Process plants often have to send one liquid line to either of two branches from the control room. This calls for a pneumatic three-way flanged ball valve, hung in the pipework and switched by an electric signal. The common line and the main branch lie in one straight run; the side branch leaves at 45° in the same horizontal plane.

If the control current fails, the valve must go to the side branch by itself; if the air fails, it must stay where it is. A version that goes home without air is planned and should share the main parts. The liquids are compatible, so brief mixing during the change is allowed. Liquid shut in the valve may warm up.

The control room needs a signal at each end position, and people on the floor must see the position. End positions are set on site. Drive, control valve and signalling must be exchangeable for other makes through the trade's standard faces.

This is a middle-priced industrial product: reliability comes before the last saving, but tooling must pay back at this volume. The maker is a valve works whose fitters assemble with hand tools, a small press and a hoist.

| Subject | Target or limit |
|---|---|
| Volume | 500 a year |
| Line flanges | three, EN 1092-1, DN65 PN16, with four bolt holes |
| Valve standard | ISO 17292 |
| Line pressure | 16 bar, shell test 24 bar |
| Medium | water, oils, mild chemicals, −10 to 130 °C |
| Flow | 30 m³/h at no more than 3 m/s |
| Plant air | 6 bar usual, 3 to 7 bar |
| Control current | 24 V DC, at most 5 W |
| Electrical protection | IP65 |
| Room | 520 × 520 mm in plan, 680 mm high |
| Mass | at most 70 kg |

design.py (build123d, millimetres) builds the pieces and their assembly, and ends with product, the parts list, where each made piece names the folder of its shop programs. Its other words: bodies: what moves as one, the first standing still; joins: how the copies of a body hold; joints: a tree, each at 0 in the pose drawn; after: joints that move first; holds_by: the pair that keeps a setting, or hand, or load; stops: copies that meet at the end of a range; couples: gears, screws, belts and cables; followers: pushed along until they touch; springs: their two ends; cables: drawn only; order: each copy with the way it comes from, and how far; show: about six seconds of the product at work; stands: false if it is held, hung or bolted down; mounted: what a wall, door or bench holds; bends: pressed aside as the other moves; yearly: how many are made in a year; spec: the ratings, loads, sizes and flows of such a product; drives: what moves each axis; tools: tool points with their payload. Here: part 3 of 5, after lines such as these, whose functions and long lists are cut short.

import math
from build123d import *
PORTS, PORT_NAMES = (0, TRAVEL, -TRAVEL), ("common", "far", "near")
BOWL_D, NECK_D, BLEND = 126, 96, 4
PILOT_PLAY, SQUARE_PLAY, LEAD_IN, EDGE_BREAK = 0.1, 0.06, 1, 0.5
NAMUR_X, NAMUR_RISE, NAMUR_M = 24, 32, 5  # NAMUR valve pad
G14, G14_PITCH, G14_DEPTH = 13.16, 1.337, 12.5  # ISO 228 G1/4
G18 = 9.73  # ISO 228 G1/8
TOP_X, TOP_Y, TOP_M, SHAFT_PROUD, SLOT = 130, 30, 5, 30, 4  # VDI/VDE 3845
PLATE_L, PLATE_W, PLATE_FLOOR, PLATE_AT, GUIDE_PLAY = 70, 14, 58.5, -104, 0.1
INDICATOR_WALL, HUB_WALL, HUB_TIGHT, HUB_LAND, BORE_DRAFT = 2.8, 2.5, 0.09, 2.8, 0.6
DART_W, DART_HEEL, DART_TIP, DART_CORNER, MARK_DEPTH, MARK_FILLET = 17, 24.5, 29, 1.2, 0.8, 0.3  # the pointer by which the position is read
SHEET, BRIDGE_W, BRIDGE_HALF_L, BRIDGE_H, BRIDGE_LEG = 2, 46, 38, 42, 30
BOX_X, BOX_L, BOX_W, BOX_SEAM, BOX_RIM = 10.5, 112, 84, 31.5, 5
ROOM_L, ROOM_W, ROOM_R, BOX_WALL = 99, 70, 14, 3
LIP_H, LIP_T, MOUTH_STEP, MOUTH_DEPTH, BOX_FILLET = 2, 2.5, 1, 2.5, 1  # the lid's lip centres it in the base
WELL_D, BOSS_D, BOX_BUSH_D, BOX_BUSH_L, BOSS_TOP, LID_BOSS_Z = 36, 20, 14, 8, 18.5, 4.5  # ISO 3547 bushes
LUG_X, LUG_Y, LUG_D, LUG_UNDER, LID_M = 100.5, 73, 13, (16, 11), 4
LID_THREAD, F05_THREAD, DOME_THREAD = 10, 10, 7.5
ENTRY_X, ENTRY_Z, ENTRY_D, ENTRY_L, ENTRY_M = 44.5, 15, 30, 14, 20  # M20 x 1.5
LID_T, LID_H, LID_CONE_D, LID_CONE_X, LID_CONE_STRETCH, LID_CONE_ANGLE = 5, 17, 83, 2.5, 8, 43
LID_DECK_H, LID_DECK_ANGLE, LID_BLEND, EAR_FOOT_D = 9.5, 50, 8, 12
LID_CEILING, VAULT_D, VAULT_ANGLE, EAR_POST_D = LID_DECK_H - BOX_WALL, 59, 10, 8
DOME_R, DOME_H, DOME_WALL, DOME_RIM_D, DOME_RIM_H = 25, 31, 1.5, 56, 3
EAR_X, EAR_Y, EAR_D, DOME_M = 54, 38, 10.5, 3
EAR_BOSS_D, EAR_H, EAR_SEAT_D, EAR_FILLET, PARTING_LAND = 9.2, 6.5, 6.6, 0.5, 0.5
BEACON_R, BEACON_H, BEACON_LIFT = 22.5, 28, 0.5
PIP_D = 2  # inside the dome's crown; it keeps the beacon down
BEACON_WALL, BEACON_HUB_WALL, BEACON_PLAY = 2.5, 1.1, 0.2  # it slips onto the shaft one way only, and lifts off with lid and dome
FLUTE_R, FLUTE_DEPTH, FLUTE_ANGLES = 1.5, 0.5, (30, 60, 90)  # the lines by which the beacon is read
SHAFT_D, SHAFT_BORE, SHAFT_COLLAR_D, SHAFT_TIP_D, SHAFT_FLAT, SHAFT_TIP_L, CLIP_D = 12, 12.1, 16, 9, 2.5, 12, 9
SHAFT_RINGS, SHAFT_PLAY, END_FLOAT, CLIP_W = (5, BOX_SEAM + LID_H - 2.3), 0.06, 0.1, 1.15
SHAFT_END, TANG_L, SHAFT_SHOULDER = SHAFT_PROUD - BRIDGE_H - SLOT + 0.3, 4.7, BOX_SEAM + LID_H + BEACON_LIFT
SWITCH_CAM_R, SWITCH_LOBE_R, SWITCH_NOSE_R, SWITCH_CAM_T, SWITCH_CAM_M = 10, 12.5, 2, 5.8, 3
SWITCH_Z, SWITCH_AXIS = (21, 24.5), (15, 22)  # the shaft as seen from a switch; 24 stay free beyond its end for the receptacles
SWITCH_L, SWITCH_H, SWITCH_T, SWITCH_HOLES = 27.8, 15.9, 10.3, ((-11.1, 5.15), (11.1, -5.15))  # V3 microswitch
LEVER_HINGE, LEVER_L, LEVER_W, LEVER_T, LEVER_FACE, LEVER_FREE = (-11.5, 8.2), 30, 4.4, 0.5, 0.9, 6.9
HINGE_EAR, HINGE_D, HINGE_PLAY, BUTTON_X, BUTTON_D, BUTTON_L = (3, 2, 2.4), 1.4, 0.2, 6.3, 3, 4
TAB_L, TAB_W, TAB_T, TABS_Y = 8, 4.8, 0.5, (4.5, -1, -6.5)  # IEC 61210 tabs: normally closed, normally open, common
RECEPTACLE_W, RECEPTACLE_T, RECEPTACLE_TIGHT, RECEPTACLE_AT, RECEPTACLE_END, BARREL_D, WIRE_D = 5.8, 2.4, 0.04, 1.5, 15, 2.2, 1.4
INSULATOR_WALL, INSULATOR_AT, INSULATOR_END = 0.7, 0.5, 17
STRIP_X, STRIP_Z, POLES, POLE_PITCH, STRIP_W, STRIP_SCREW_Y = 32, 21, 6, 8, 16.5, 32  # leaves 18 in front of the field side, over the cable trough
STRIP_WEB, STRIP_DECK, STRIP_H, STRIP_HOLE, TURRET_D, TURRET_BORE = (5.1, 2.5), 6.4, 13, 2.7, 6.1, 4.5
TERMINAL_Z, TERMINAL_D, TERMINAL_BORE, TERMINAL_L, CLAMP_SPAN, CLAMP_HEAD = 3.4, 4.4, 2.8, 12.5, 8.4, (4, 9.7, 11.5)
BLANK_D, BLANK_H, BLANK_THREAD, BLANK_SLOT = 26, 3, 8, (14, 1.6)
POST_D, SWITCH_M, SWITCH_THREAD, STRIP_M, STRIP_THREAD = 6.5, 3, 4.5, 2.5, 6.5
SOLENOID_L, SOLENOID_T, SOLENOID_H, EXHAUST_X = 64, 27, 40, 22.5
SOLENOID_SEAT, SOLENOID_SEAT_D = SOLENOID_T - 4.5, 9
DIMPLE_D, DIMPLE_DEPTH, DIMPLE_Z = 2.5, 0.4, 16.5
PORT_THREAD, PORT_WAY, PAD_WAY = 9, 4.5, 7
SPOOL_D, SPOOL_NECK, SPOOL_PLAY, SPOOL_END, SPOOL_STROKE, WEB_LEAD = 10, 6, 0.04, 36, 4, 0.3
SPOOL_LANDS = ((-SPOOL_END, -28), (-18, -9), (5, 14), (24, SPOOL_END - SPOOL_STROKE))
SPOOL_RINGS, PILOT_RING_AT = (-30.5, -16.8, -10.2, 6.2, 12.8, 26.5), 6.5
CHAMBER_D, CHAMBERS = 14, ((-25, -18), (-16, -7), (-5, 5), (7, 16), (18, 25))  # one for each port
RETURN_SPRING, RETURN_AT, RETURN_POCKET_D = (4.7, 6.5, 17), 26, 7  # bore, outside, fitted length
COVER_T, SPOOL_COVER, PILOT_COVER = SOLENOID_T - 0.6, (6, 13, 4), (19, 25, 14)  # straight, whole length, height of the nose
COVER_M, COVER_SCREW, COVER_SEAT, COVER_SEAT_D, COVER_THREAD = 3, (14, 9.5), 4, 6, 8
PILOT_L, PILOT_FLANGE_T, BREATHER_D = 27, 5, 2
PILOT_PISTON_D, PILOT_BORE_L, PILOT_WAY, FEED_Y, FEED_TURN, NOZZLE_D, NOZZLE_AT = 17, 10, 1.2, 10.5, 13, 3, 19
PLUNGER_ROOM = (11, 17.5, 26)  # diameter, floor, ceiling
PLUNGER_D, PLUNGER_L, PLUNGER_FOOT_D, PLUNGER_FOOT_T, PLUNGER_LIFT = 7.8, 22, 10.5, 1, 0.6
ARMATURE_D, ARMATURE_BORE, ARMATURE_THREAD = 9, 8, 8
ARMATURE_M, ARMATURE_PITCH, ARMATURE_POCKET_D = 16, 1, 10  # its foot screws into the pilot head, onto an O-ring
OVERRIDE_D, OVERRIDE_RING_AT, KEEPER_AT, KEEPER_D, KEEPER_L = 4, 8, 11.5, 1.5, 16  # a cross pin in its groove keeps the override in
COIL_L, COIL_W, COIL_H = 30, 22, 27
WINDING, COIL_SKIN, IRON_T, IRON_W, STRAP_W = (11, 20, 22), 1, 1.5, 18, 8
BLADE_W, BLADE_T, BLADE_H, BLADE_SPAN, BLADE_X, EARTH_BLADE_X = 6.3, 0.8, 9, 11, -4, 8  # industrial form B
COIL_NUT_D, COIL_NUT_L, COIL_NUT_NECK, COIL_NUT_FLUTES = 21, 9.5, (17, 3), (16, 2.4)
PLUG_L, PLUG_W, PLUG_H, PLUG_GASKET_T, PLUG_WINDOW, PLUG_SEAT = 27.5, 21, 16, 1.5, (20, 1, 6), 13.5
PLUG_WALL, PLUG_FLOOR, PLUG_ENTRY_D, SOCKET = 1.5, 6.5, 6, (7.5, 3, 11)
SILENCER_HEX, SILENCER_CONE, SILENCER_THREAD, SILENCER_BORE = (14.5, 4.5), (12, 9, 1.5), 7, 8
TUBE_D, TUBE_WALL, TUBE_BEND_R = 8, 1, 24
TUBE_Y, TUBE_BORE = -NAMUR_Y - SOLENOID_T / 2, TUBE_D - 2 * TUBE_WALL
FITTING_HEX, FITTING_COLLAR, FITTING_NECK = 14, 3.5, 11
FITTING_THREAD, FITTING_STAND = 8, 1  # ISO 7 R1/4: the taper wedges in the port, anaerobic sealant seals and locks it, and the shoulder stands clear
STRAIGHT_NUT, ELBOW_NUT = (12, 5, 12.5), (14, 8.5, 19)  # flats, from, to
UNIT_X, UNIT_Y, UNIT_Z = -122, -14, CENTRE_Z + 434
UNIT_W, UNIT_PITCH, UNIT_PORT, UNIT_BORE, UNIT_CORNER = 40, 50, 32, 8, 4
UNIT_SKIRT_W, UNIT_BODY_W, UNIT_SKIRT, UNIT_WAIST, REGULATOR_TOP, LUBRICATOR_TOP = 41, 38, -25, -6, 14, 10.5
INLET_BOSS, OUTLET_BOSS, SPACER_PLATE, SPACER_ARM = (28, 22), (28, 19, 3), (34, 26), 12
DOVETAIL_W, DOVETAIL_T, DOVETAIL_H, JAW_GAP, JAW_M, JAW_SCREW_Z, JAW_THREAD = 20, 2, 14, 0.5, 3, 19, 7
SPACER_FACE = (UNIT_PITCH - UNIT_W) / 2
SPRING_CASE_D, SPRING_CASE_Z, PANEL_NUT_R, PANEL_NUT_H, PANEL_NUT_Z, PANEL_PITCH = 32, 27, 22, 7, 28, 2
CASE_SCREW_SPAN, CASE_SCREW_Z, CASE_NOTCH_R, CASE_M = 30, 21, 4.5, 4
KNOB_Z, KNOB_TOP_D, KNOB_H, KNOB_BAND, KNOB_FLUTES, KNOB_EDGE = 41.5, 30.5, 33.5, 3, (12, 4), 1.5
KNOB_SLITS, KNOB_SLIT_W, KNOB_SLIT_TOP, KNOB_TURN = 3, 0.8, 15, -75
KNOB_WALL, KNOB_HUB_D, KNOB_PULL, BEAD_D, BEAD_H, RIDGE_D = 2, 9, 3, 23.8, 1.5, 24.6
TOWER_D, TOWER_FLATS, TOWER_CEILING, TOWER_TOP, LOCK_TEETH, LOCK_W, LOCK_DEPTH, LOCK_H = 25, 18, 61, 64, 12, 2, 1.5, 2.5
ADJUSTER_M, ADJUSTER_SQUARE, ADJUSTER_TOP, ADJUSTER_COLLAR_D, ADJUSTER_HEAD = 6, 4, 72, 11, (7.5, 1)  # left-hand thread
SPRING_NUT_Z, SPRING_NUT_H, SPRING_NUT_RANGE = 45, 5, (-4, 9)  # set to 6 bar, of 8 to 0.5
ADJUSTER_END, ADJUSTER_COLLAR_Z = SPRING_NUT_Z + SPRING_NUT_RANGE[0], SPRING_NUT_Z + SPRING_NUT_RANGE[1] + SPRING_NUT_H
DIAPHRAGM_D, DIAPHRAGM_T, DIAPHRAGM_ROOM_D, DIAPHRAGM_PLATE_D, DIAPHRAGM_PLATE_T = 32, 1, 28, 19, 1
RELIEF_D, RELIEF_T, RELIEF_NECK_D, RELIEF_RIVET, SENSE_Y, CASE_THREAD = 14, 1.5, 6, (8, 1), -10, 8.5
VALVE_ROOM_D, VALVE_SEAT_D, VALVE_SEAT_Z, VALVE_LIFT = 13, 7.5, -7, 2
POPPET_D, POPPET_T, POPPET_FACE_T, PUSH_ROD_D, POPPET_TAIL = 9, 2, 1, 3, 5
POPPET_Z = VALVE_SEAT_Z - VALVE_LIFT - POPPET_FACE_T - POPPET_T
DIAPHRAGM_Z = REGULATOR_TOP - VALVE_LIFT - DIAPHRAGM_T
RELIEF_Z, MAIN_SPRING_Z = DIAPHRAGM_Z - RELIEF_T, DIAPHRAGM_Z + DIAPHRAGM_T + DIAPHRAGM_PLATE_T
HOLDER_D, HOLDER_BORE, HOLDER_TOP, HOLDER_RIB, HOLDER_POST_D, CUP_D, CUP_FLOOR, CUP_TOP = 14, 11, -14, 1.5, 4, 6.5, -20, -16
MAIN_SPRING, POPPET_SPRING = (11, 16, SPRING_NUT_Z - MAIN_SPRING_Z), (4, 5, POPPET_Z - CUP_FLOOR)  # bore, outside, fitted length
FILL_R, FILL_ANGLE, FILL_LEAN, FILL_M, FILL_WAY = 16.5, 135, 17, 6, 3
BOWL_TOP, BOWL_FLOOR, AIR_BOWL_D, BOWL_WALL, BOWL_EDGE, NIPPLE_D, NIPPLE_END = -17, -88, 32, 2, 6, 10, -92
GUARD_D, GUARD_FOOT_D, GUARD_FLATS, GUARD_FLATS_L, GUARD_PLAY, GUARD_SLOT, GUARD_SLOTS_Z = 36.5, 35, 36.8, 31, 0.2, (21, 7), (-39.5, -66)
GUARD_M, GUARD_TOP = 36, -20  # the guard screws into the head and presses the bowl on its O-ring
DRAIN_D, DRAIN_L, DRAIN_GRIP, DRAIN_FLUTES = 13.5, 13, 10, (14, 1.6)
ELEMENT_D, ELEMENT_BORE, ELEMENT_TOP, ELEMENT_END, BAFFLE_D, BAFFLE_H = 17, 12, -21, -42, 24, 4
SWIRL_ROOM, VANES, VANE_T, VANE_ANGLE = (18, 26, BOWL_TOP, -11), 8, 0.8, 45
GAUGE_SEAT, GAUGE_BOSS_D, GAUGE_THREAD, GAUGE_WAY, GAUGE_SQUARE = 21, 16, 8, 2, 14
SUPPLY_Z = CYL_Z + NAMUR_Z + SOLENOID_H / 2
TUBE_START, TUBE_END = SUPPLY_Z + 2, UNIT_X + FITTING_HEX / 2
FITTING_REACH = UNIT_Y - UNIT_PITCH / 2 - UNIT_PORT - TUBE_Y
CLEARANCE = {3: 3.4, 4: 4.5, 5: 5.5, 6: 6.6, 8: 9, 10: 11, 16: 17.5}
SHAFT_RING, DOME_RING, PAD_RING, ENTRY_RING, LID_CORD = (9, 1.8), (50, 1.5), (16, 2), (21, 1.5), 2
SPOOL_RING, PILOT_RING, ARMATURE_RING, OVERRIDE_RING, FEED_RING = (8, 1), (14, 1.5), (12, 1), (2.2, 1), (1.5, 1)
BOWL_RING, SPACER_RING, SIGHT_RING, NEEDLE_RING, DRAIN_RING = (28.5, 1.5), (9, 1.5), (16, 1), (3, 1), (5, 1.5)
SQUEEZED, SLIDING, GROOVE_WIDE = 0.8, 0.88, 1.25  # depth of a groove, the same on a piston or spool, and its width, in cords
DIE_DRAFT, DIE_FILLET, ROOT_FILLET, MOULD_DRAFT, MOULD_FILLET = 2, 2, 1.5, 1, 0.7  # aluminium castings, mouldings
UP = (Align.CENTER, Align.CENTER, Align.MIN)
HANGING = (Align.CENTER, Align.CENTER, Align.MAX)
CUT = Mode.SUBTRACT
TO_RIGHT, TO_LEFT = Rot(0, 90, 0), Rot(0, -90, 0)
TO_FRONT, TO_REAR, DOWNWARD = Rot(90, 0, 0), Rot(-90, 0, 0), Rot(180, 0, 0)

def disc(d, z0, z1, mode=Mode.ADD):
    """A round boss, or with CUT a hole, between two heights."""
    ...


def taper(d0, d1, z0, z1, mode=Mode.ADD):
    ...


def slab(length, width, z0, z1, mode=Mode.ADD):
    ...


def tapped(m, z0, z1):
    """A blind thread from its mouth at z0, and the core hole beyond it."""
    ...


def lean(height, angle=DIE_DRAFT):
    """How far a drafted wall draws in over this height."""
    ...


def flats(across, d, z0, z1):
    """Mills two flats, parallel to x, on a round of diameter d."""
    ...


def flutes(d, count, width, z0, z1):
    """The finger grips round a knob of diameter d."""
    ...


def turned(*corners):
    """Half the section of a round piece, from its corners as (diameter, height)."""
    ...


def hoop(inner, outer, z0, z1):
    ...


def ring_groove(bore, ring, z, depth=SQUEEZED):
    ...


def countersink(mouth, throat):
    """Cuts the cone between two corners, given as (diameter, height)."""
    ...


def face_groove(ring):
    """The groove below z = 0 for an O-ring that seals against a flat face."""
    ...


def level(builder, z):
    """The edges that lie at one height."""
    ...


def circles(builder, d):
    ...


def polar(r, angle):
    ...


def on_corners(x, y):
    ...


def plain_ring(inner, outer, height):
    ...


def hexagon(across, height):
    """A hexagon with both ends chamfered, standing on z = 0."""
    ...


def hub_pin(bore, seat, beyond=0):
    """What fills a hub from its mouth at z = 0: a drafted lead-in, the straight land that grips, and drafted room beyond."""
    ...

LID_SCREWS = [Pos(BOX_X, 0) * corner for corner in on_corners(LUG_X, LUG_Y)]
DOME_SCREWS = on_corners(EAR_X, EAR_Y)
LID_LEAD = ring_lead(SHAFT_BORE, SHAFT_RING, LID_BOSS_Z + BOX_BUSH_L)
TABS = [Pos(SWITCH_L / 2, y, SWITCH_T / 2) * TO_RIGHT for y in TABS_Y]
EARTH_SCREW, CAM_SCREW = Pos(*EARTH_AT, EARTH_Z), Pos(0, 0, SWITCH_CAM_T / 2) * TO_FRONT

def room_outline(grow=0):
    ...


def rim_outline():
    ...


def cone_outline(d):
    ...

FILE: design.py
def lid_outside():
    with BuildPart() as outside:
        extrude(room_outline(BOX_WALL + lean(LID_T, LID_DECK_ANGLE)), LID_DECK_H, taper=LID_DECK_ANGLE)
        fillet(level(outside, LID_DECK_H), LID_BLEND)
        extrude(cone_outline(LID_CONE_D + 2 * lean(LID_T, LID_CONE_ANGLE)), LID_H, taper=LID_CONE_ANGLE)
        fillet(outside.edges(Select.NEW).filter_by(lambda e: e.center().Z > 0.1 and e.center().X > 0), LID_BLEND)
        split(bisect_by=Plane.XY.offset(LID_T))
        with Locations(*DOME_SCREWS):
            taper(EAR_FOOT_D, EAR_D, LID_T, LID_H)
        extrude(rim_outline(), LID_T, taper=DIE_DRAFT)
    return outside.part


def lid_hollow():
    """A shallow tray, and the vault over the switches with the shaft's boss in it."""
    crown = LID_H - BOX_WALL - EDGE_BREAK
    with BuildPart() as hollow:
        extrude(Pos(0, 0, -2 * LIP_H) * room_outline(-LIP_T), LID_CEILING + 2 * LIP_H, taper=DIE_DRAFT)
        fillet(level(hollow, LID_CEILING), BOX_FILLET)
        with BuildSketch(Plane.XY.offset(LID_CEILING)) as vault:
            add(cone_outline(VAULT_D))
            with Locations(*DOME_SCREWS):
                Circle(EAR_POST_D / 2, mode=CUT)
            fillet(vault.vertices().filter_by(lambda v: abs(abs(v.Y) - EAR_Y / 2) < EAR_D / 2), BLEND)
        extrude(amount=crown - LID_CEILING, taper=VAULT_ANGLE)
        taper(BOSS_D, BOSS_D + 2 * lean(LID_H - LID_BOSS_Z), LID_BOSS_Z, LID_H, CUT)
        fillet(level(hollow, crown), ROOT_FILLET)
    return hollow.part


def make_box_lid():
    """Its joint face lies on z = 0."""
    with BuildPart() as lid:
        add(lid_outside())
        extrude(room_outline(-PILOT_PLAY / 2), -LIP_H)
        add(lid_hollow(), mode=CUT)
        disc(SHAFT_BORE, 0, LID_H, CUT)
        disc(BOX_BUSH_D, LID_BOSS_Z, LID_BOSS_Z + BOX_BUSH_L, CUT)
        countersink(*LID_LEAD)
        revolve(Pos(0, 0, LID_H) * face_groove(DOME_RING), Axis.Z, mode=CUT)
        with Locations(*DOME_SCREWS):
            tapped(DOME_M, LID_H, LID_H - DOME_THREAD)
        with Locations(*LID_SCREWS):
            disc(CLEARANCE[LID_M], 0, LID_T, CUT)
    return lid.part


def dome_section(r, height, wall):
    with BuildSketch(Plane.XZ) as section:
        Ellipse(r, height)
        Ellipse(r - wall, height - wall, mode=CUT)
        Rectangle(r + 1, height + 1, align=(Align.MIN, Align.MIN), mode=Mode.INTERSECT)
    return section.sketch


def make_dome():
    draw = 2 * lean(EAR_H - DOME_RIM_H, MOULD_DRAFT)
    with BuildPart() as dome:
        with BuildSketch() as flange:
            Circle(DOME_RIM_D / 2)
            for side in (1, -1):
                SlotCenterToCenter(math.hypot(EAR_X, EAR_Y), EAR_D, rotation=side * math.degrees(math.atan2(EAR_Y, EAR_X)))
            fillet(flange.vertices().filter_by(lambda v: abs(v.Y) > 1 and v.center().length < DOME_RIM_D / 2 + 1), BLEND)
            Circle(DOME_R - DOME_WALL / 2, mode=CUT)
        extrude(amount=PARTING_LAND)
        extrude(Pos(0, 0, PARTING_LAND) * flange.sketch, DOME_RIM_H - PARTING_LAND, taper=MOULD_DRAFT)
        revolve(dome_section(DOME_R, DOME_H, DOME_WALL), Axis.Z)
        fillet(dome.edges(Select.NEW).group_by(Axis.Z)[-1], DOME_WALL)
        taper(PIP_D, 3 * PIP_D, BEACON_LIFT + BEACON_H + BEACON_PLAY, DOME_H - DOME_WALL)
        with Locations(*DOME_SCREWS):
            taper(EAR_BOSS_D, EAR_BOSS_D - draw, DOME_RIM_H, EAR_H)
            taper(EAR_SEAT_D, EAR_SEAT_D + draw, DOME_RIM_H, EAR_H, CUT)
            disc(CLEARANCE[DOME_M], 0, DOME_RIM_H, CUT)
        fillet(circles(dome, EAR_BOSS_D) + circles(dome, EAR_SEAT_D), EAR_FILLET)
    return dome.part


def beacon_line():
    """What fills a round groove down the beacon's side; it runs out at both ends."""
    heights = (FLUTE_R + MARK_FILLET, FLUTE_R - FLUTE_DEPTH, FLUTE_R + MARK_FILLET)
    places = [((BEACON_R + h) * math.cos(math.radians(angle)), (BEACON_H + h) * math.sin(math.radians(angle))) for h, angle in zip(heights, FLUTE_ANGLES)]
    with BuildPart() as line:
        with BuildLine(Plane.XZ) as path:
            ThreePointArc(*places)
        with BuildSketch(Plane(path.line @ 0, x_dir=(0, 1, 0), z_dir=path.line % 0)):
            Circle(FLUTE_R)
        sweep()
    return line.part


def shaft_tip(play=0):
    """The section of the switch shaft's end, with its one flat toward +y."""
    with BuildSketch() as section:
        Circle((SHAFT_TIP_D + play) / 2)
        with Locations((0, SHAFT_FLAT + play / 2)):
            Rectangle(SHAFT_D, SHAFT_D, align=(Align.CENTER, Align.MIN), mode=CUT)
    return section.sketch


def beacon_bore():
    with BuildPart() as bore:
        add(hub_pin(shaft_tip(BEACON_PLAY), SHAFT_TIP_L - LEAD_IN, BEACON_H))
        extrude(Pos(0, 0, EDGE_BREAK) * shaft_tip(BEACON_PLAY), -EDGE_BREAK, taper=-45)
    return bore.part


def make_beacon():
    """Two lines sunk into its crown point to the ports that the ball joins."""
    with BuildPart() as beacon:
        revolve(Rot(0, 0, 90) * dome_section(BEACON_R, BEACON_H, BEACON_WALL), Axis.Z)
        with BuildPart():
            with BuildSketch():
                offset(shaft_tip(BEACON_PLAY), BEACON_HUB_WALL)
            extrude(amount=BEACON_H - BEACON_WALL, taper=-BORE_DRAFT)
            add(beacon_bore(), mode=CUT)
        fillet(beacon.edges(Select.NEW), MOULD_FILLET)
        add([Rot(0, 0, angle) * beacon_line() for angle in (PORTS[0], PORTS[2])], mode=CUT)
    return beacon.part


def make_switch_shaft():
    tip = SHAFT_SHOULDER + SHAFT_TIP_L
    with BuildPart() as shaft:
        disc(SHAFT_D - SHAFT_PLAY, SHAFT_END, SHAFT_SHOULDER)
        chamfer(shaft.edges().filter_by(GeomType.CIRCLE), EDGE_BREAK)
        disc(SHAFT_COLLAR_D, -SHEET, -END_FLOAT)
        disc(SHAFT_TIP_D, SHAFT_SHOULDER, tip)
        chamfer(level(shaft, tip), LEAD_IN)
        with Locations((0, SHAFT_FLAT + SHAFT_TIP_D / 2)):
            slab(SHAFT_D, SHAFT_TIP_D, SHAFT_SHOULDER, tip, CUT)
        with Locations(Rot(0, 0, 90)):
            flats(SLOT - PILOT_PLAY, SHAFT_D, SHAFT_END, SHAFT_END + TANG_L)  # VDI/VDE 3845
        for z in SHAFT_RINGS:
            revolve(ring_groove(SHAFT_BORE, SHAFT_RING, z), Axis.Z, mode=CUT)
        revolve(hoop(CLIP_D, SHAFT_D, BOSS_TOP, BOSS_TOP + CLIP_W), Axis.Z, mode=CUT)  # DIN 6799
    return shaft.part


def switch_cam_outline():
    flank = math.degrees(math.acos((SWITCH_CAM_R - SWITCH_NOSE_R) / (SWITCH_LOBE_R - SWITCH_NOSE_R)))
    nose = Vector(SWITCH_LOBE_R - SWITCH_NOSE_R, 0)
    with BuildSketch() as outline:
        with BuildLine():
            ThreePointArc(*[polar(SWITCH_CAM_R, angle) for angle in (flank, 180, -flank)])
            ThreePointArc(*[nose + polar(SWITCH_NOSE_R, angle) for angle in (-flank, 0, flank)])
            for angle in (flank, -flank):
                Line(polar(SWITCH_CAM_R, angle), nose + polar(SWITCH_NOSE_R, angle))
        make_face()
    return outline.sketch


def make_switch_cam():
    """Its lobe points to +x and its set screw to -y, so that a key reaches it at the stop where it is set."""
    with BuildPart() as cam:
        extrude(switch_cam_outline(), SWITCH_CAM_T, dir=(0, 0, 1))
        disc(SHAFT_D, 0, SWITCH_CAM_T, CUT)
        with Locations(CAM_SCREW):
            disc(SWITCH_CAM_M, 0, SWITCH_CAM_R + 1, CUT)
    return cam.part


def lever_tilt(cam_r):
    """Slope of a switch lever that lies on a cam of this radius."""
    x, y = SWITCH_AXIS[0] - LEVER_HINGE[0], SWITCH_AXIS[1] - LEVER_HINGE[1]
    return math.degrees(math.atan2(y, x) - math.asin((cam_r + LEVER_FACE) / math.hypot(x, y)))


def make_microswitch():
    mid, (ear_l, ear_w, ear_h) = SWITCH_T / 2, HINGE_EAR
    with BuildPart() as body:
        slab(SWITCH_L, SWITCH_H, 0, SWITCH_T)
        fillet(body.edges().filter_by(Axis.Z), BOX_FILLET)
        with Locations(LEVER_HINGE):
            slab(ear_l, ear_w, 0, ear_h)
            slab(ear_l, ear_w, SWITCH_T - ear_h, SWITCH_T)
            disc(HINGE_D + HINGE_PLAY, ear_h / 2 - END_FLOAT, SWITCH_T - ear_h / 2 + END_FLOAT, CUT)
        with Locations(*SWITCH_HOLES):
            disc(SWITCH_M + PILOT_PLAY, 0, SWITCH_T, CUT)
        with Locations(Pos(BUTTON_X, SWITCH_H / 2, mid) * TO_FRONT):
            disc(BUTTON_D + 1, 0, BUTTON_L + 2, CUT)
        with Locations(*TABS):
            slab(TAB_W, TAB_T, 0, TAB_L)
    return body.part


def make_receptacle():
    """The root of its tab is the origin."""
    with BuildPart() as receptacle:
        slab(RECEPTACLE_W, RECEPTACLE_T, RECEPTACLE_AT, TAB_L + LEAD_IN)
        fillet(receptacle.edges().filter_by(Axis.Z), BOX_FILLET)
        slab(TAB_W, TAB_T - RECEPTACLE_TIGHT, 0, TAB_L, CUT)
        disc(BARREL_D, TAB_L + LEAD_IN, RECEPTACLE_END)
        disc(WIRE_D, TAB_L + 2 * LEAD_IN, RECEPTACLE_END, CUT)
    return receptacle.part

def make_insulator():
    with BuildPart() as insulator:
        with BuildSketch(Plane.XY.offset(INSULATOR_AT)):
            RectangleRounded(RECEPTACLE_W + 2 * INSULATOR_WALL, RECEPTACLE_T + 2 * INSULATOR_WALL, BOX_FILLET + INSULATOR_WALL)
            RectangleRounded(RECEPTACLE_W, RECEPTACLE_T, BOX_FILLET, mode=CUT)
        extrude(amount=INSULATOR_END - INSULATOR_AT)
    return insulator.part


def make_switch_lever():
    """Its hinge is the z axis."""
    with BuildPart() as lever:
        disc(HINGE_D, HINGE_EAR[2] / 2, SWITCH_T - HINGE_EAR[2] / 2)
        with Locations((LEVER_L / 2, LEVER_FACE - LEVER_T / 2, SWITCH_T / 2)):
            Box(LEVER_L, LEVER_T, LEVER_W)
        with Locations(Pos(BUTTON_X - LEVER_HINGE[0], LEVER_T, SWITCH_T / 2) * TO_FRONT):
            disc(BUTTON_D, 0, BUTTON_L)
    return lever.part


def make_terminal_strip():
    with BuildPart() as housing:
        slab((POLES - 1) * POLE_PITCH, STRIP_WEB[0], 0, STRIP_WEB[1])
        with GridLocations(POLE_PITCH, 1, POLES, 1):
            slab(POLE_PITCH - 1, STRIP_W, 0, STRIP_DECK)
            with GridLocations(1, CLAMP_SPAN, 1, 2):
                disc(TURRET_D, 0, STRIP_H)
                disc(TURRET_BORE, TERMINAL_Z, STRIP_H, CUT)
            with Locations(Pos(0, 0, TERMINAL_Z) * TO_FRONT):
                disc(TERMINAL_D + SHAFT_PLAY, -STRIP_W, STRIP_W, CUT)
        with GridLocations(STRIP_SCREW_Y, 1, 2, 1):
            disc(STRIP_HOLE, 0, STRIP_H, CUT)
    return housing.part


def make_terminal():
    """One brass tube with its two clamping screws."""
    head, under, top = CLAMP_HEAD
    with BuildPart() as terminal:
        with GridLocations(1, CLAMP_SPAN, 1, 2):
            disc(STRIP_M, TERMINAL_Z, under)
            disc(head, under, top)
            slab(head + 1, head / 5, (under + top) / 2, top, CUT)
        with Locations(Pos(0, 0, TERMINAL_Z) * TO_FRONT):
            disc(TERMINAL_D, -TERMINAL_L / 2, TERMINAL_L / 2)
            disc(TERMINAL_BORE, -STRIP_W, STRIP_W, CUT)
    return terminal.part


def make_entry_plug():
    with BuildPart() as plug:
        disc(BLANK_D, 0, BLANK_H)
        fillet(level(plug, BLANK_H), BOX_FILLET)
        disc(ENTRY_M, -BLANK_THREAD, 0)
        revolve(DOWNWARD * face_groove(ENTRY_RING), Axis.Z, mode=CUT)
        with Locations(Rot(0, 0, 50)):
            slab(*BLANK_SLOT, BLANK_H / 2, BLANK_H, CUT)
    return plug.part


def make_lid_seal():
    with BuildPart() as seal:
        with BuildSketch(Plane.YZ.offset(BOX_X)):
            with Locations((ROOM_W / 2 + BOX_WALL, 0)):
                Circle(LID_CORD / 2)
        sweep(path=room_outline(BOX_WALL).wire())
    return seal.part


# ---- Solenoid valve, bought: the pad lies on y = 0, the spool runs along x

SPOOL_AXIS = Pos(0, -SOLENOID_T / 2, 0) * TO_RIGHT
SOLENOID_SCREWS = [TO_FRONT * Pos(side * NAMUR_X / 2, -side * NAMUR_RISE / 2) for side in (-1, 1)]
SOLENOID_PORTS = [Pos(x, -SOLENOID_T / 2, SOLENOID_H / 2) for x in (0, -EXHAUST_X, EXHAUST_X)]  # supply, exhausts
PAD_PORTS = [TO_FRONT * Pos(side * NAMUR_X / 2, 0) for side in (-1, 1)]
SPRING_END, PILOT_END = (SPOOL_AXIS * way * Pos(0, 0, SOLENOID_L / 2) for way in (Rot(), DOWNWARD))
COVER_SCREWS = [Pos(side * COVER_SCREW[0], side * COVER_SCREW[1]) for side in (-1, 1)]
OVERRIDE_Z, ARMATURE_SEAT = NOZZLE_AT + PLUNGER_LIFT - (OVERRIDE_D - SPOOL_PLAY) / 2, PILOT_L - PILOT_FLANGE_T
OVERRIDE, KEEPER = Pos(0, 0, OVERRIDE_Z) * TO_RIGHT, Pos(KEEPER_AT, -COVER_T / 2, OVERRIDE_Z - OVERRIDE_D / 2) * TO_REAR  # in the pilot head
BLADES = [*[Pos(BLADE_X, side * BLADE_SPAN / 2) for side in (-1, 1)], Pos(EARTH_BLADE_X, 0) * Rot(0, 0, 90)]  # both leads, earth
BLADE_FOOT, BLADE_TOP = math.sqrt(WINDING[1] ** 2 - (BLADE_SPAN - BLADE_T) ** 2) / 2, COIL_H / 2 + BLADE_H


def make_solenoid_block():
    with BuildPart() as block:
        with Locations((0, -SOLENOID_T / 2, 0)):
            Box(SOLENOID_L, SOLENOID_T, SOLENOID_H)
        chamfer(block.edges().filter_by(Axis.X), EDGE_BREAK)
        with Locations(SPOOL_AXIS):
            disc(SPOOL_D, -SOLENOID_L / 2, SOLENOID_L / 2, CUT)
            for chamber in CHAMBERS:
                disc(CHAMBER_D, *chamber, CUT)
        chamfer(circles(block, SPOOL_D), WEB_LEAD)
        with Locations(Pos(0, -SOLENOID_T, DIMPLE_Z) * TO_FRONT):
            with GridLocations(EXHAUST_X, 1, len(SOLENOID_PORTS), 1):
                disc(DIMPLE_D, -DIMPLE_DEPTH, 0, CUT)
        with Locations(*SOLENOID_PORTS):
            disc(G14, -PORT_THREAD, 0, CUT)
            disc(PORT_WAY, -SOLENOID_H / 2, 0, CUT)
        with Locations(*PAD_PORTS):
            disc(PAD_WAY, 0, SOLENOID_T / 2, CUT)
            disc(PAD_RING[0] + 2 * PAD_RING[1], 0, SQUEEZED * PAD_RING[1], CUT)
        with Locations(*SOLENOID_SCREWS):
            disc(CLEARANCE[NAMUR_M], 0, SOLENOID_T, CUT)
            disc(SOLENOID_SEAT_D, SOLENOID_SEAT, SOLENOID_T, CUT)
        with Locations(PILOT_END):
            pilot_feed(-SOLENOID_L / 2)
            with Locations((0, FEED_Y)):
                disc(FEED_RING[0] + 2 * FEED_RING[1], -SQUEEZED * FEED_RING[1], 0, CUT)
        with Locations(*[end * screw for end in (SPRING_END, PILOT_END) for screw in COVER_SCREWS]):
            disc(COVER_M, -COVER_THREAD, 0, CUT)
    return block.part


def pilot_feed(z):
    """The drilling for the pilot air: from the joint along the spool, and at z across to the axis."""
    with Locations((0, FEED_Y)):
        disc(PILOT_WAY, 0, z, CUT)
    with Locations(Pos(0, 0, z) * TO_REAR):
        disc(BREATHER_D, -PILOT_WAY, FEED_Y + PILOT_WAY, CUT)


def make_spool():
    with BuildPart() as spool:
        disc(SPOOL_NECK, -SPOOL_END, RETURN_AT)
        for land in SPOOL_LANDS:
            disc(SPOOL_D - SPOOL_PLAY, *land)
        disc(RETURN_POCKET_D, RETURN_AT, SPOOL_END, CUT)
        for z in SPOOL_RINGS:
            revolve(ring_groove(SPOOL_D, SPOOL_RING, z, SLIDING), Axis.Z, mode=CUT)
    return spool.part


def solenoid_cover(straight, length, nose_h):
    """An end cover, square where it meets the block on z = 0 and curving in toward its nose."""
    half, bow = SOLENOID_H / 2, 25
    with BuildPart() as cover:
        with BuildSketch(Plane.XZ):
            with BuildLine():
                Polyline((-half, straight), (-half, 0), (half, 0), (half, straight))
                RadiusArc((half, straight), (nose_h / 2, length), -bow)
                Line((nose_h / 2, length), (-nose_h / 2, length))
                RadiusArc((-nose_h / 2, length), (-half, straight), -bow)
            make_face()
        extrude(amount=COVER_T / 2, both=True)
        with Locations(*COVER_SCREWS):
            disc(CLEARANCE[COVER_M], 0, COVER_SEAT, CUT)
            disc(COVER_SEAT_D, COVER_SEAT, length, CUT)
    return cover.part


def make_spool_cover():
    with BuildPart() as cover:
        add(solenoid_cover(*SPOOL_COVER))
        with Locations(*[(side * COVER_SCREW[0], side * COVER_T / 2) for side in (-1, 1)]):
            slab(COVER_SEAT_D, COVER_T - 2 * COVER_SCREW[1], COVER_SEAT, SPOOL_COVER[1], CUT)
        disc(SPOOL_D, 0, SPOOL_END - SOLENOID_L / 2, CUT)
        disc(RETURN_POCKET_D, 0, RETURN_AT + RETURN_SPRING[2] - SOLENOID_L / 2, CUT)
        with Locations(Pos(0, 0, SPOOL_COVER[0]) * TO_RIGHT):
            disc(BREATHER_D, 0, SOLENOID_H / 2, CUT)
    return cover.part


def make_pilot_head():
    """Supply air waits at the nozzle; when the plunger lifts, it passes behind the pilot piston."""
    with BuildPart() as head:
        add(solenoid_cover(*PILOT_COVER))
        slab(COIL_W, COIL_W, PILOT_L - PILOT_FLANGE_T, PILOT_L)
        disc(PILOT_PISTON_D, 0, PILOT_BORE_L, CUT)
        disc(*PLUNGER_ROOM, CUT)
        disc(ARMATURE_M, ARMATURE_SEAT, PILOT_L, CUT)
        disc(NOZZLE_D, PLUNGER_ROOM[1], NOZZLE_AT)
        disc(PILOT_WAY, FEED_TURN, NOZZLE_AT, CUT)
        pilot_feed(FEED_TURN)
        with Locations((0, -ARMATURE_D / 2)):
            disc(PILOT_WAY, PILOT_BORE_L, NOZZLE_AT, CUT)
        with Locations(Pos(0, 0, BREATHER_D) * TO_LEFT):
            disc(BREATHER_D, 0, SOLENOID_H / 2, CUT)
        with Locations(OVERRIDE):
            disc(OVERRIDE_D, NOZZLE_D, SOLENOID_H / 2, CUT)
        with Locations(KEEPER):
            disc(KEEPER_D, 0, KEEPER_L, CUT)
    return head.part


def make_pilot_piston():
    with BuildPart() as piston:
        disc(PILOT_PISTON_D - SPOOL_PLAY, SPOOL_END - SOLENOID_L / 2, PILOT_BORE_L - LEAD_IN)
        disc(SPOOL_NECK, PILOT_BORE_L - LEAD_IN, PILOT_BORE_L)
        revolve(ring_groove(PILOT_PISTON_D, PILOT_RING, PILOT_RING_AT, SLIDING), Axis.Z, mode=CUT)
    return piston.part


def make_armature_tube():
    """The plunger's guide and the fixed core, through which the pilot air vents."""
    with BuildPart() as tube:
        add(plain_ring(PILOT_WAY, ARMATURE_D, COIL_L + ARMATURE_THREAD))
        disc(ARMATURE_M, -PILOT_FLANGE_T, 0)
        disc(ARMATURE_POCKET_D, -PILOT_FLANGE_T, PLUNGER_ROOM[2] - PILOT_L, CUT)
        disc(ARMATURE_BORE, -PILOT_FLANGE_T, NOZZLE_AT + PLUNGER_L + PLUNGER_LIFT - PILOT_L, CUT)
        revolve(Pos(0, 0, -PILOT_FLANGE_T) * DOWNWARD * face_groove(ARMATURE_RING), Axis.Z, mode=CUT)
    return tube.part


def make_plunger():
    with BuildPart() as plunger:
        disc(PLUNGER_D, 0, PLUNGER_L)
        with PolarLocations(PLUNGER_D / 2, 2, 90):
            disc(BREATHER_D, 0, PLUNGER_L, CUT)
        disc(PLUNGER_FOOT_D, 0, PLUNGER_FOOT_T)
    return plunger.part


def make_override_pin():
    """Half a turn with a screwdriver lifts the plunger without current."""
    end, neck = SOLENOID_H / 2, KEEPER_D + GUIDE_PLAY
    with BuildPart() as pin:
        disc(OVERRIDE_D - SPOOL_PLAY, NOZZLE_D, end)
        with Locations((OVERRIDE_Z - NOZZLE_AT - OVERRIDE_D / 2 + END_FLOAT, 0)):
            slab(OVERRIDE_D, OVERRIDE_D, 0, PLUNGER_ROOM[0] / 2, CUT)
        revolve(ring_groove(OVERRIDE_D, OVERRIDE_RING, OVERRIDE_RING_AT), Axis.Z, mode=CUT)
        revolve(hoop(OVERRIDE_D - neck, OVERRIDE_D, KEEPER_AT - neck / 2, KEEPER_AT + neck / 2), Axis.Z, mode=CUT)
        slab(OVERRIDE_D, OVERRIDE_D / 5, end - LEAD_IN, end, CUT)
    return pin.part


def make_winding():
    with BuildPart() as winding:
        add(TO_RIGHT * Pos(0, 0, -WINDING[2] / 2) * plain_ring(*WINDING))
    return winding.part


def make_bobbin():
    bore, outside, length = WINDING
    half = COIL_L / 2 - COIL_SKIN - IRON_T
    with BuildPart() as bobbin:
        revolve(TO_RIGHT * hoop(ARMATURE_D + PILOT_PLAY, outside, -half, half), Axis.X)
        revolve(TO_RIGHT * hoop(bore, outside, -length / 2, length / 2), Axis.X, mode=CUT)
    return bobbin.part


def make_coil_blade():
    with BuildPart() as blade:
        slab(BLADE_W, BLADE_T, BLADE_FOOT, BLADE_TOP)
    return blade.part


def make_coil_iron():
    """The frame that closes the magnetic circuit and carries the earth blade."""
    length, top = COIL_L - 2 * COIL_SKIN, COIL_H / 2 - COIL_SKIN
    with BuildPart() as iron:
        slab(length, IRON_W, -top, top - IRON_T)
        slab(length - 2 * IRON_T, IRON_W, IRON_T - top, top, CUT)
        slab(length, STRAP_W, top - IRON_T, top)
        disc(COVER_M, 0, top, CUT)
        with Locations(BLADES[2]):
            slab(BLADE_W, BLADE_T, top, BLADE_TOP)
        with Locations(TO_RIGHT):
            disc(ARMATURE_D + PILOT_PLAY, -COIL_L, COIL_L, CUT)
    return iron.part


def make_coil():
    """The moulding round winding and iron."""
    inserts = [make_bobbin(), make_winding(), make_coil_iron(), *[place * make_coil_blade() for place in BLADES[:2]]]
    with BuildPart() as coil:
        Box(COIL_L, COIL_W, COIL_H)
        fillet(coil.edges(), COIL_SKIN)
        disc(COVER_M, WINDING[1] / 2 + EDGE_BREAK, COIL_H / 2, CUT)
        with Locations(TO_RIGHT):
            disc(ARMATURE_D + PILOT_PLAY, -COIL_L, COIL_L, CUT)
        add(inserts, mode=CUT)
    return coil.part


def make_coil_nut():
    neck_d, neck_l = COIL_NUT_NECK
    with BuildPart() as nut:
        disc(COIL_NUT_D, neck_l, COIL_NUT_L)
        chamfer(level(nut, COIL_NUT_L), KNOB_EDGE)
        flutes(COIL_NUT_D, *COIL_NUT_FLUTES, neck_l, COIL_NUT_L)
        disc(neck_d, 0, neck_l)
        disc(ARMATURE_D, 0, ARMATURE_THREAD, CUT)
        disc(BREATHER_D, 0, COIL_NUT_L, CUT)
    return nut.part


def make_plug_gasket():
    with BuildPart() as gasket:
        slab(COIL_L - COIL_SKIN, COIL_W, 0, PLUG_GASKET_T)
        disc(CLEARANCE[COVER_M], 0, PLUG_GASKET_T, CUT)
        with Locations(*BLADES):
            slab(BLADE_W, BLADE_T, 0, PLUG_GASKET_T, CUT)
    return gasket.part


PLUG_ENTRY = Pos(PLUG_WALL - PLUG_L / 2, 0, PLUG_FLOOR + PLUG_ENTRY_D / 2 + EDGE_BREAK) * TO_LEFT


def make_coil_plug():
    with BuildPart() as plug:
        slab(PLUG_L, PLUG_W, 0, PLUG_H)
        fillet(plug.edges().filter_by(Axis.Z) + level(plug, PLUG_H), PLUG_WALL)
        slab(PLUG_L - 2 * PLUG_WALL, PLUG_W - 2 * PLUG_WALL, PLUG_FLOOR, PLUG_H - PLUG_WALL, CUT)
        disc(COVER_SEAT_D + PLUG_WALL, PLUG_FLOOR, PLUG_H)
        disc(COVER_SEAT_D, PLUG_SEAT, PLUG_H, CUT)
        disc(CLEARANCE[COVER_M], 0, PLUG_H, CUT)
        with Locations(*BLADES):
            Box(*SOCKET, align=UP, mode=CUT)
        with Locations(PLUG_ENTRY):
            disc(PLUG_ENTRY_D, 0, PLUG_WALL, CUT)
        with Locations((0, -PLUG_W / 2, PLUG_H - PLUG_WALL - EDGE_BREAK)):
            Box(*PLUG_WINDOW, align=HANGING, mode=CUT)  # window of the lamp
    return plug.part


def make_plug_terminal():
    """It grips a blade below, and takes the field wire above."""
    with BuildPart() as terminal:
        Box(*SOCKET, align=UP)
        slab(BLADE_W, BLADE_T, 0, BLADE_H - PLUG_GASKET_T, CUT)
        with Locations(Pos(0, 0, BLADE_H) * TO_RIGHT):
            disc(SOCKET[1] - 1, -BLADE_W, BLADE_W, CUT)
    return terminal.part


def make_plug_membrane():
    """Closes the cable entry until the field cable pierces it."""
    with BuildPart() as membrane:
        disc(PLUG_ENTRY_D, 0, PLUG_WALL)
    return membrane.part


def make_silencer():
    collar, (foot_d, top_d, rise) = SILENCER_HEX[1], SILENCER_CONE
    with BuildPart() as silencer:
        add(hexagon(*SILENCER_HEX))
        taper(foot_d, top_d, collar, collar + rise)
        disc(G14, -SILENCER_THREAD, 0)
        disc(SILENCER_BORE, -SILENCER_THREAD, collar - rise, CUT)
    return silencer.part


def make_straight_fitting():
    across, start, end = STRAIGHT_NUT
    with BuildPart() as fitting:
        disc(G14, -FITTING_THREAD, FITTING_STAND)
        add(Pos(0, 0, FITTING_STAND) * hexagon(FITTING_HEX, FITTING_COLLAR))
        disc(FITTING_NECK, FITTING_COLLAR, start)
        add(Pos(0, 0, start) * hexagon(across, end - start))
        disc(TUBE_BORE, -FITTING_THREAD, end, CUT)
        disc(TUBE_D, TUBE_START - SUPPLY_Z, end, CUT)
    return fitting.part


def make_elbow_fitting():
    """Its corner is the origin; the thread points to +y, the tube to +x."""
    (across, start, end), tip = ELBOW_NUT, FITTING_REACH + FITTING_THREAD
    with BuildPart() as fitting:
        with Locations(TO_REAR):
            slab(FITTING_HEX, FITTING_HEX, -FITTING_HEX / 2, FITTING_REACH - FITTING_COLLAR)
            chamfer(fitting.edges(), EDGE_BREAK)
            disc(G14, 0, tip)
            disc(TUBE_BORE + 1, -FITTING_COLLAR, tip, CUT)
        with Locations(TO_RIGHT):
            disc(FITTING_NECK, FITTING_HEX / 2, start)
            add(Pos(0, 0, start) * Rot(0, 0, 20) * hexagon(across, end - start))
            disc(TUBE_BORE, 0, end, CUT)
            disc(TUBE_D, TUBE_END - UNIT_X, end, CUT)
    return fitting.part


# ---- Air service unit, bought: each head's origin lies on the pipe's axis, and the air runs to -y

CASE_SCREWS = on_corners(CASE_SCREW_SPAN, CASE_SCREW_SPAN)
JAW_SCREWS = [Pos(0, 0, side * JAW_SCREW_Z / 2) * TO_LEFT for side in (-1, 1)]
SPACER_SEATS = [way * Pos(0, 0, SPACER_FACE - DOVETAIL_T) for way in (TO_REAR, TO_FRONT)]
FILL_PLUG = Rot(0, 0, FILL_ANGLE) * Pos(FILL_R, 0, LUBRICATOR_TOP)
BOWL_SUMP, DRAIN_END = BOWL_FLOOR + BOWL_WALL, NIPPLE_END - DRAIN_L


def dovetail(root):
    """The plan of a tongue that points to -y from its root at this y."""
    half = DOVETAIL_W / 2
    with BuildSketch() as plan:
        Polygon((-half, root), (-half - DOVETAIL_T, root - DOVETAIL_T), (half + DOVETAIL_T, root - DOVETAIL_T), (half, root), align=None)
    return plan.sketch


def unit_head(top):
    """With the socket for bowl and guard, and the spacer's port toward -y."""
    with BuildPart() as head:
        slab(UNIT_SKIRT_W, UNIT_W, UNIT_SKIRT, UNIT_WAIST)
        chamfer(head.edges().filter_by(Axis.Z), UNIT_CORNER)
        with BuildSketch(Plane.XY.offset(UNIT_WAIST)):
            RectangleRounded(UNIT_BODY_W, UNIT_W, UNIT_CORNER)
        extrude(amount=top - UNIT_WAIST)
        extrude(dovetail(-UNIT_W / 2), DOVETAIL_H / 2, both=True)
        disc(GUARD_M, UNIT_SKIRT, GUARD_TOP + LEAD_IN, CUT)
        disc(AIR_BOWL_D + GUARD_PLAY, UNIT_SKIRT, BOWL_TOP, CUT)
        revolve(Pos(0, 0, BOWL_TOP) * DOWNWARD * face_groove(BOWL_RING), Axis.Z, mode=CUT)
        with Locations(TO_FRONT):
            disc(UNIT_BORE, 0, UNIT_PITCH / 2, CUT)
    return head.part


def make_regulator_head():
    """The air goes down into the bowl, and comes up through the element and the valve seat to the outlet."""
    ring_r, ring_w = (SWIRL_ROOM[0] + SWIRL_ROOM[1]) / 4, (SWIRL_ROOM[1] - SWIRL_ROOM[0]) / 2
    with BuildPart() as head:
        add(unit_head(REGULATOR_TOP))
        with Locations(TO_REAR):
            slab(*INLET_BOSS, UNIT_W / 2, UNIT_PORT)
            disc(UNIT_BORE, ring_r - ring_w, UNIT_PORT, CUT)
            disc(G14, UNIT_PORT - G14_DEPTH, UNIT_PORT, CUT)
        with BuildSketch():
            with Locations((0, ring_r - EDGE_BREAK)):
                SlotCenterToCenter(TUBE_BORE, ring_w)
        extrude(amount=BOWL_TOP, mode=CUT)
        revolve(hoop(*SWIRL_ROOM), Axis.Z, mode=CUT)
        disc(HOLDER_D, BOWL_TOP, HOLDER_TOP, CUT)
        disc(VALVE_ROOM_D, BOWL_TOP, VALVE_SEAT_Z, CUT)
        disc(VALVE_SEAT_D, BOWL_TOP, UNIT_BORE / 2 + EDGE_BREAK, CUT)
        disc(PUSH_ROD_D + GUIDE_PLAY, 0, REGULATOR_TOP, CUT)
        disc(DIAPHRAGM_ROOM_D, RELIEF_Z, REGULATOR_TOP, CUT)
        disc(DIAPHRAGM_D + GUARD_PLAY, REGULATOR_TOP - SQUEEZED * DIAPHRAGM_T, REGULATOR_TOP, CUT)
        with Locations((0, SENSE_Y)):
            disc(PILOT_WAY, 0, RELIEF_Z, CUT)  # leads the outlet's pressure under the diaphragm
        with Locations(*CASE_SCREWS):
            disc(CASE_M, REGULATOR_TOP - CASE_THREAD, REGULATOR_TOP, CUT)
        with Locations(TO_LEFT):
            disc(GAUGE_BOSS_D, UNIT_BODY_W / 2, GAUGE_SEAT)
            disc(G18, GAUGE_SEAT - GAUGE_THREAD - LEAD_IN, GAUGE_SEAT, CUT)
            disc(GAUGE_WAY, 0, GAUGE_SEAT, CUT)
    return head.part


def make_element_holder():
    """It screws into the head, seats the poppet's spring and carries the baffle on its post."""
    with BuildPart() as holder:
        revolve(hoop(HOLDER_BORE, HOLDER_D, ELEMENT_TOP, HOLDER_TOP), Axis.Z)
        slab((HOLDER_BORE + HOLDER_D) / 2, HOLDER_RIB, ELEMENT_TOP, BOWL_TOP)
        disc(CUP_D, ELEMENT_TOP, CUP_TOP)
        disc(POPPET_SPRING[1] + GUARD_PLAY, CUP_FLOOR, CUP_TOP, CUT)
        disc(HOLDER_POST_D, ELEMENT_END - BAFFLE_H, ELEMENT_TOP)
    return holder.part


def make_deflector():
    """Its vanes spin the air, so that water and dirt fly to the bowl's wall."""
    height = BOWL_TOP - ELEMENT_TOP
    with BuildPart() as deflector:
        with Locations((0, 0, ELEMENT_TOP + height / 2)):
            with PolarLocations(HOLDER_D / 2, VANES):
                Box(ELEMENT_D / 2, VANE_T, 2 * height, rotation=(VANE_ANGLE, 0, 0), align=(Align.MIN, Align.CENTER, Align.CENTER))
        disc(ELEMENT_D, ELEMENT_TOP, BOWL_TOP)
        revolve(hoop(HOLDER_D, AIR_BOWL_D - 2 * BOWL_WALL - GUARD_PLAY, ELEMENT_TOP, BOWL_TOP), Axis.Z, mode=Mode.INTERSECT)
    return deflector.part


def make_filter_element():
    with BuildPart() as element:
        revolve(hoop(ELEMENT_BORE, ELEMENT_D, ELEMENT_END, ELEMENT_TOP), Axis.Z)
    return element.part


def make_baffle():
    """It clamps the element, and keeps the water below it still."""
    with BuildPart() as baffle:
        taper(BAFFLE_D, ELEMENT_D, ELEMENT_END - BAFFLE_H, ELEMENT_END)
        disc(ELEMENT_BORE, ELEMENT_END, ELEMENT_END + LEAD_IN)
        disc(HOLDER_POST_D, ELEMENT_END - BAFFLE_H, ELEMENT_TOP, CUT)
    return baffle.part


def make_poppet():
    """The end of its rod shuts the relief hole in the diaphragm."""
    with BuildPart() as poppet:
        disc(PUSH_ROD_D, POPPET_Z - POPPET_TAIL, RELIEF_Z)
        disc(POPPET_D, POPPET_Z, POPPET_Z + POPPET_T)
    return poppet.part


def make_diaphragm():
    """With no air connected, the spring holds its middle down and the poppet open."""
    rim = REGULATOR_TOP - DIAPHRAGM_T
    under = [(RELIEF_NECK_D, DIAPHRAGM_Z), (DIAPHRAGM_PLATE_D + LEAD_IN, DIAPHRAGM_Z), (DIAPHRAGM_ROOM_D - LEAD_IN, rim), (DIAPHRAGM_D, rim)]
    with BuildPart() as diaphragm:
        revolve(turned(*under, *[(d, z + DIAPHRAGM_T) for d, z in under[::-1]]), Axis.Z)
    return diaphragm.part


def make_relief_seat():
    """Riveted through diaphragm and plate. Too much pressure lifts it off the poppet's rod and vents."""
    head_d, head_t = RELIEF_RIVET
    with BuildPart() as seat:
        disc(RELIEF_D, RELIEF_Z, DIAPHRAGM_Z)
        disc(RELIEF_NECK_D, DIAPHRAGM_Z, MAIN_SPRING_Z)
        disc(head_d, MAIN_SPRING_Z, MAIN_SPRING_Z + head_t)
        disc(PILOT_WAY, RELIEF_Z, MAIN_SPRING_Z + head_t, CUT)
    return seat.part


def make_regulator_bonnet():
    """The spring's case. Its tower, inside the knob, guides the spring nut and carries detent and lock."""
    root, crest = SPRING_CASE_D - 1, SPRING_CASE_D + 1.5
    neck = BEAD_D - GUARD_PLAY
    detent = [(neck, 0), (neck, BEAD_H), (RIDGE_D, (BEAD_H + KNOB_PULL) / 2), (neck, KNOB_PULL), (neck, KNOB_PULL + BEAD_H)]
    with BuildPart() as bonnet:
        slab(UNIT_BODY_W, UNIT_BODY_W, REGULATOR_TOP, SPRING_CASE_Z)
        fillet(bonnet.edges().filter_by(Axis.Z), UNIT_CORNER)
        with BuildSketch(Plane.XY.offset(CASE_SCREW_Z)):
            with GridLocations(CASE_SCREW_SPAN + 2 * CASE_NOTCH_R, CASE_SCREW_SPAN + 2 * CASE_NOTCH_R, 2, 2):
                RectangleRounded(4 * CASE_NOTCH_R, 4 * CASE_NOTCH_R, CASE_NOTCH_R)
        extrude(amount=SPRING_CASE_Z - CASE_SCREW_Z, mode=CUT)
        disc(SPRING_CASE_D, SPRING_CASE_Z, KNOB_Z)
        for k in range(3):  # the turns of the panel thread above its nut
            revolve(Pos(0, 0, KNOB_Z - k * PANEL_PITCH) * turned((root, -1.5), (crest, -0.9), (crest, -0.6), (root, 0)), Axis.Z)
        revolve(Pos(0, 0, KNOB_Z) * turned((0, 0), *detent, (0, KNOB_PULL + BEAD_H)), Axis.Z)
        disc(TOWER_D, KNOB_Z + KNOB_PULL + BEAD_H, TOWER_TOP)
        with PolarLocations(TOWER_D / 2, LOCK_TEETH, KNOB_TURN):
            slab(2 * LOCK_DEPTH, LOCK_W, TOWER_TOP - LOCK_H, TOWER_TOP, CUT)
        taper(DIAPHRAGM_ROOM_D, TOWER_FLATS + UNIT_CORNER, REGULATOR_TOP, CASE_SCREW_Z, CUT)
        with BuildSketch():
            RegularPolygon(TOWER_FLATS / 2, 6, major_radius=False)
        extrude(amount=TOWER_CEILING, mode=CUT)
        disc(ADJUSTER_M + GUARD_PLAY, TOWER_CEILING, TOWER_TOP, CUT)
        with Locations(*CASE_SCREWS):
            disc(CLEARANCE[CASE_M], REGULATOR_TOP, CASE_SCREW_Z, CUT)
        with Locations(Pos(0, 0, (REGULATOR_TOP + CASE_SCREW_Z) / 2) * TO_REAR):
            disc(BREATHER_D, 0, UNIT_W / 2, CUT)
    return bonnet.part


def make_adjusting_screw():
    """The nut travels between its peened end and its collar."""
    head_d, head_t = ADJUSTER_HEAD
    with BuildPart() as screw:
        disc(ADJUSTER_M, ADJUSTER_END, TOWER_TOP)
        disc(head_d, ADJUSTER_END - head_t, ADJUSTER_END)
        disc(ADJUSTER_COLLAR_D, ADJUSTER_COLLAR_Z, TOWER_CEILING)
        slab(ADJUSTER_SQUARE, ADJUSTER_SQUARE, TOWER_TOP, ADJUSTER_TOP)
    return screw.part


def make_spring_nut():
    with BuildPart() as nut:
        add(hexagon(TOWER_FLATS - GUARD_PLAY, SPRING_NUT_H))
        disc(ADJUSTER_M, 0, SPRING_NUT_H, CUT)
    return nut.part


def make_panel_nut():
    with BuildPart() as nut:
        with BuildSketch():
            RegularPolygon(PANEL_NUT_R, 6, rotation=10)
            Circle(SPRING_CASE_D / 2, mode=CUT)
        extrude(amount=PANEL_NUT_H)
    return nut.part
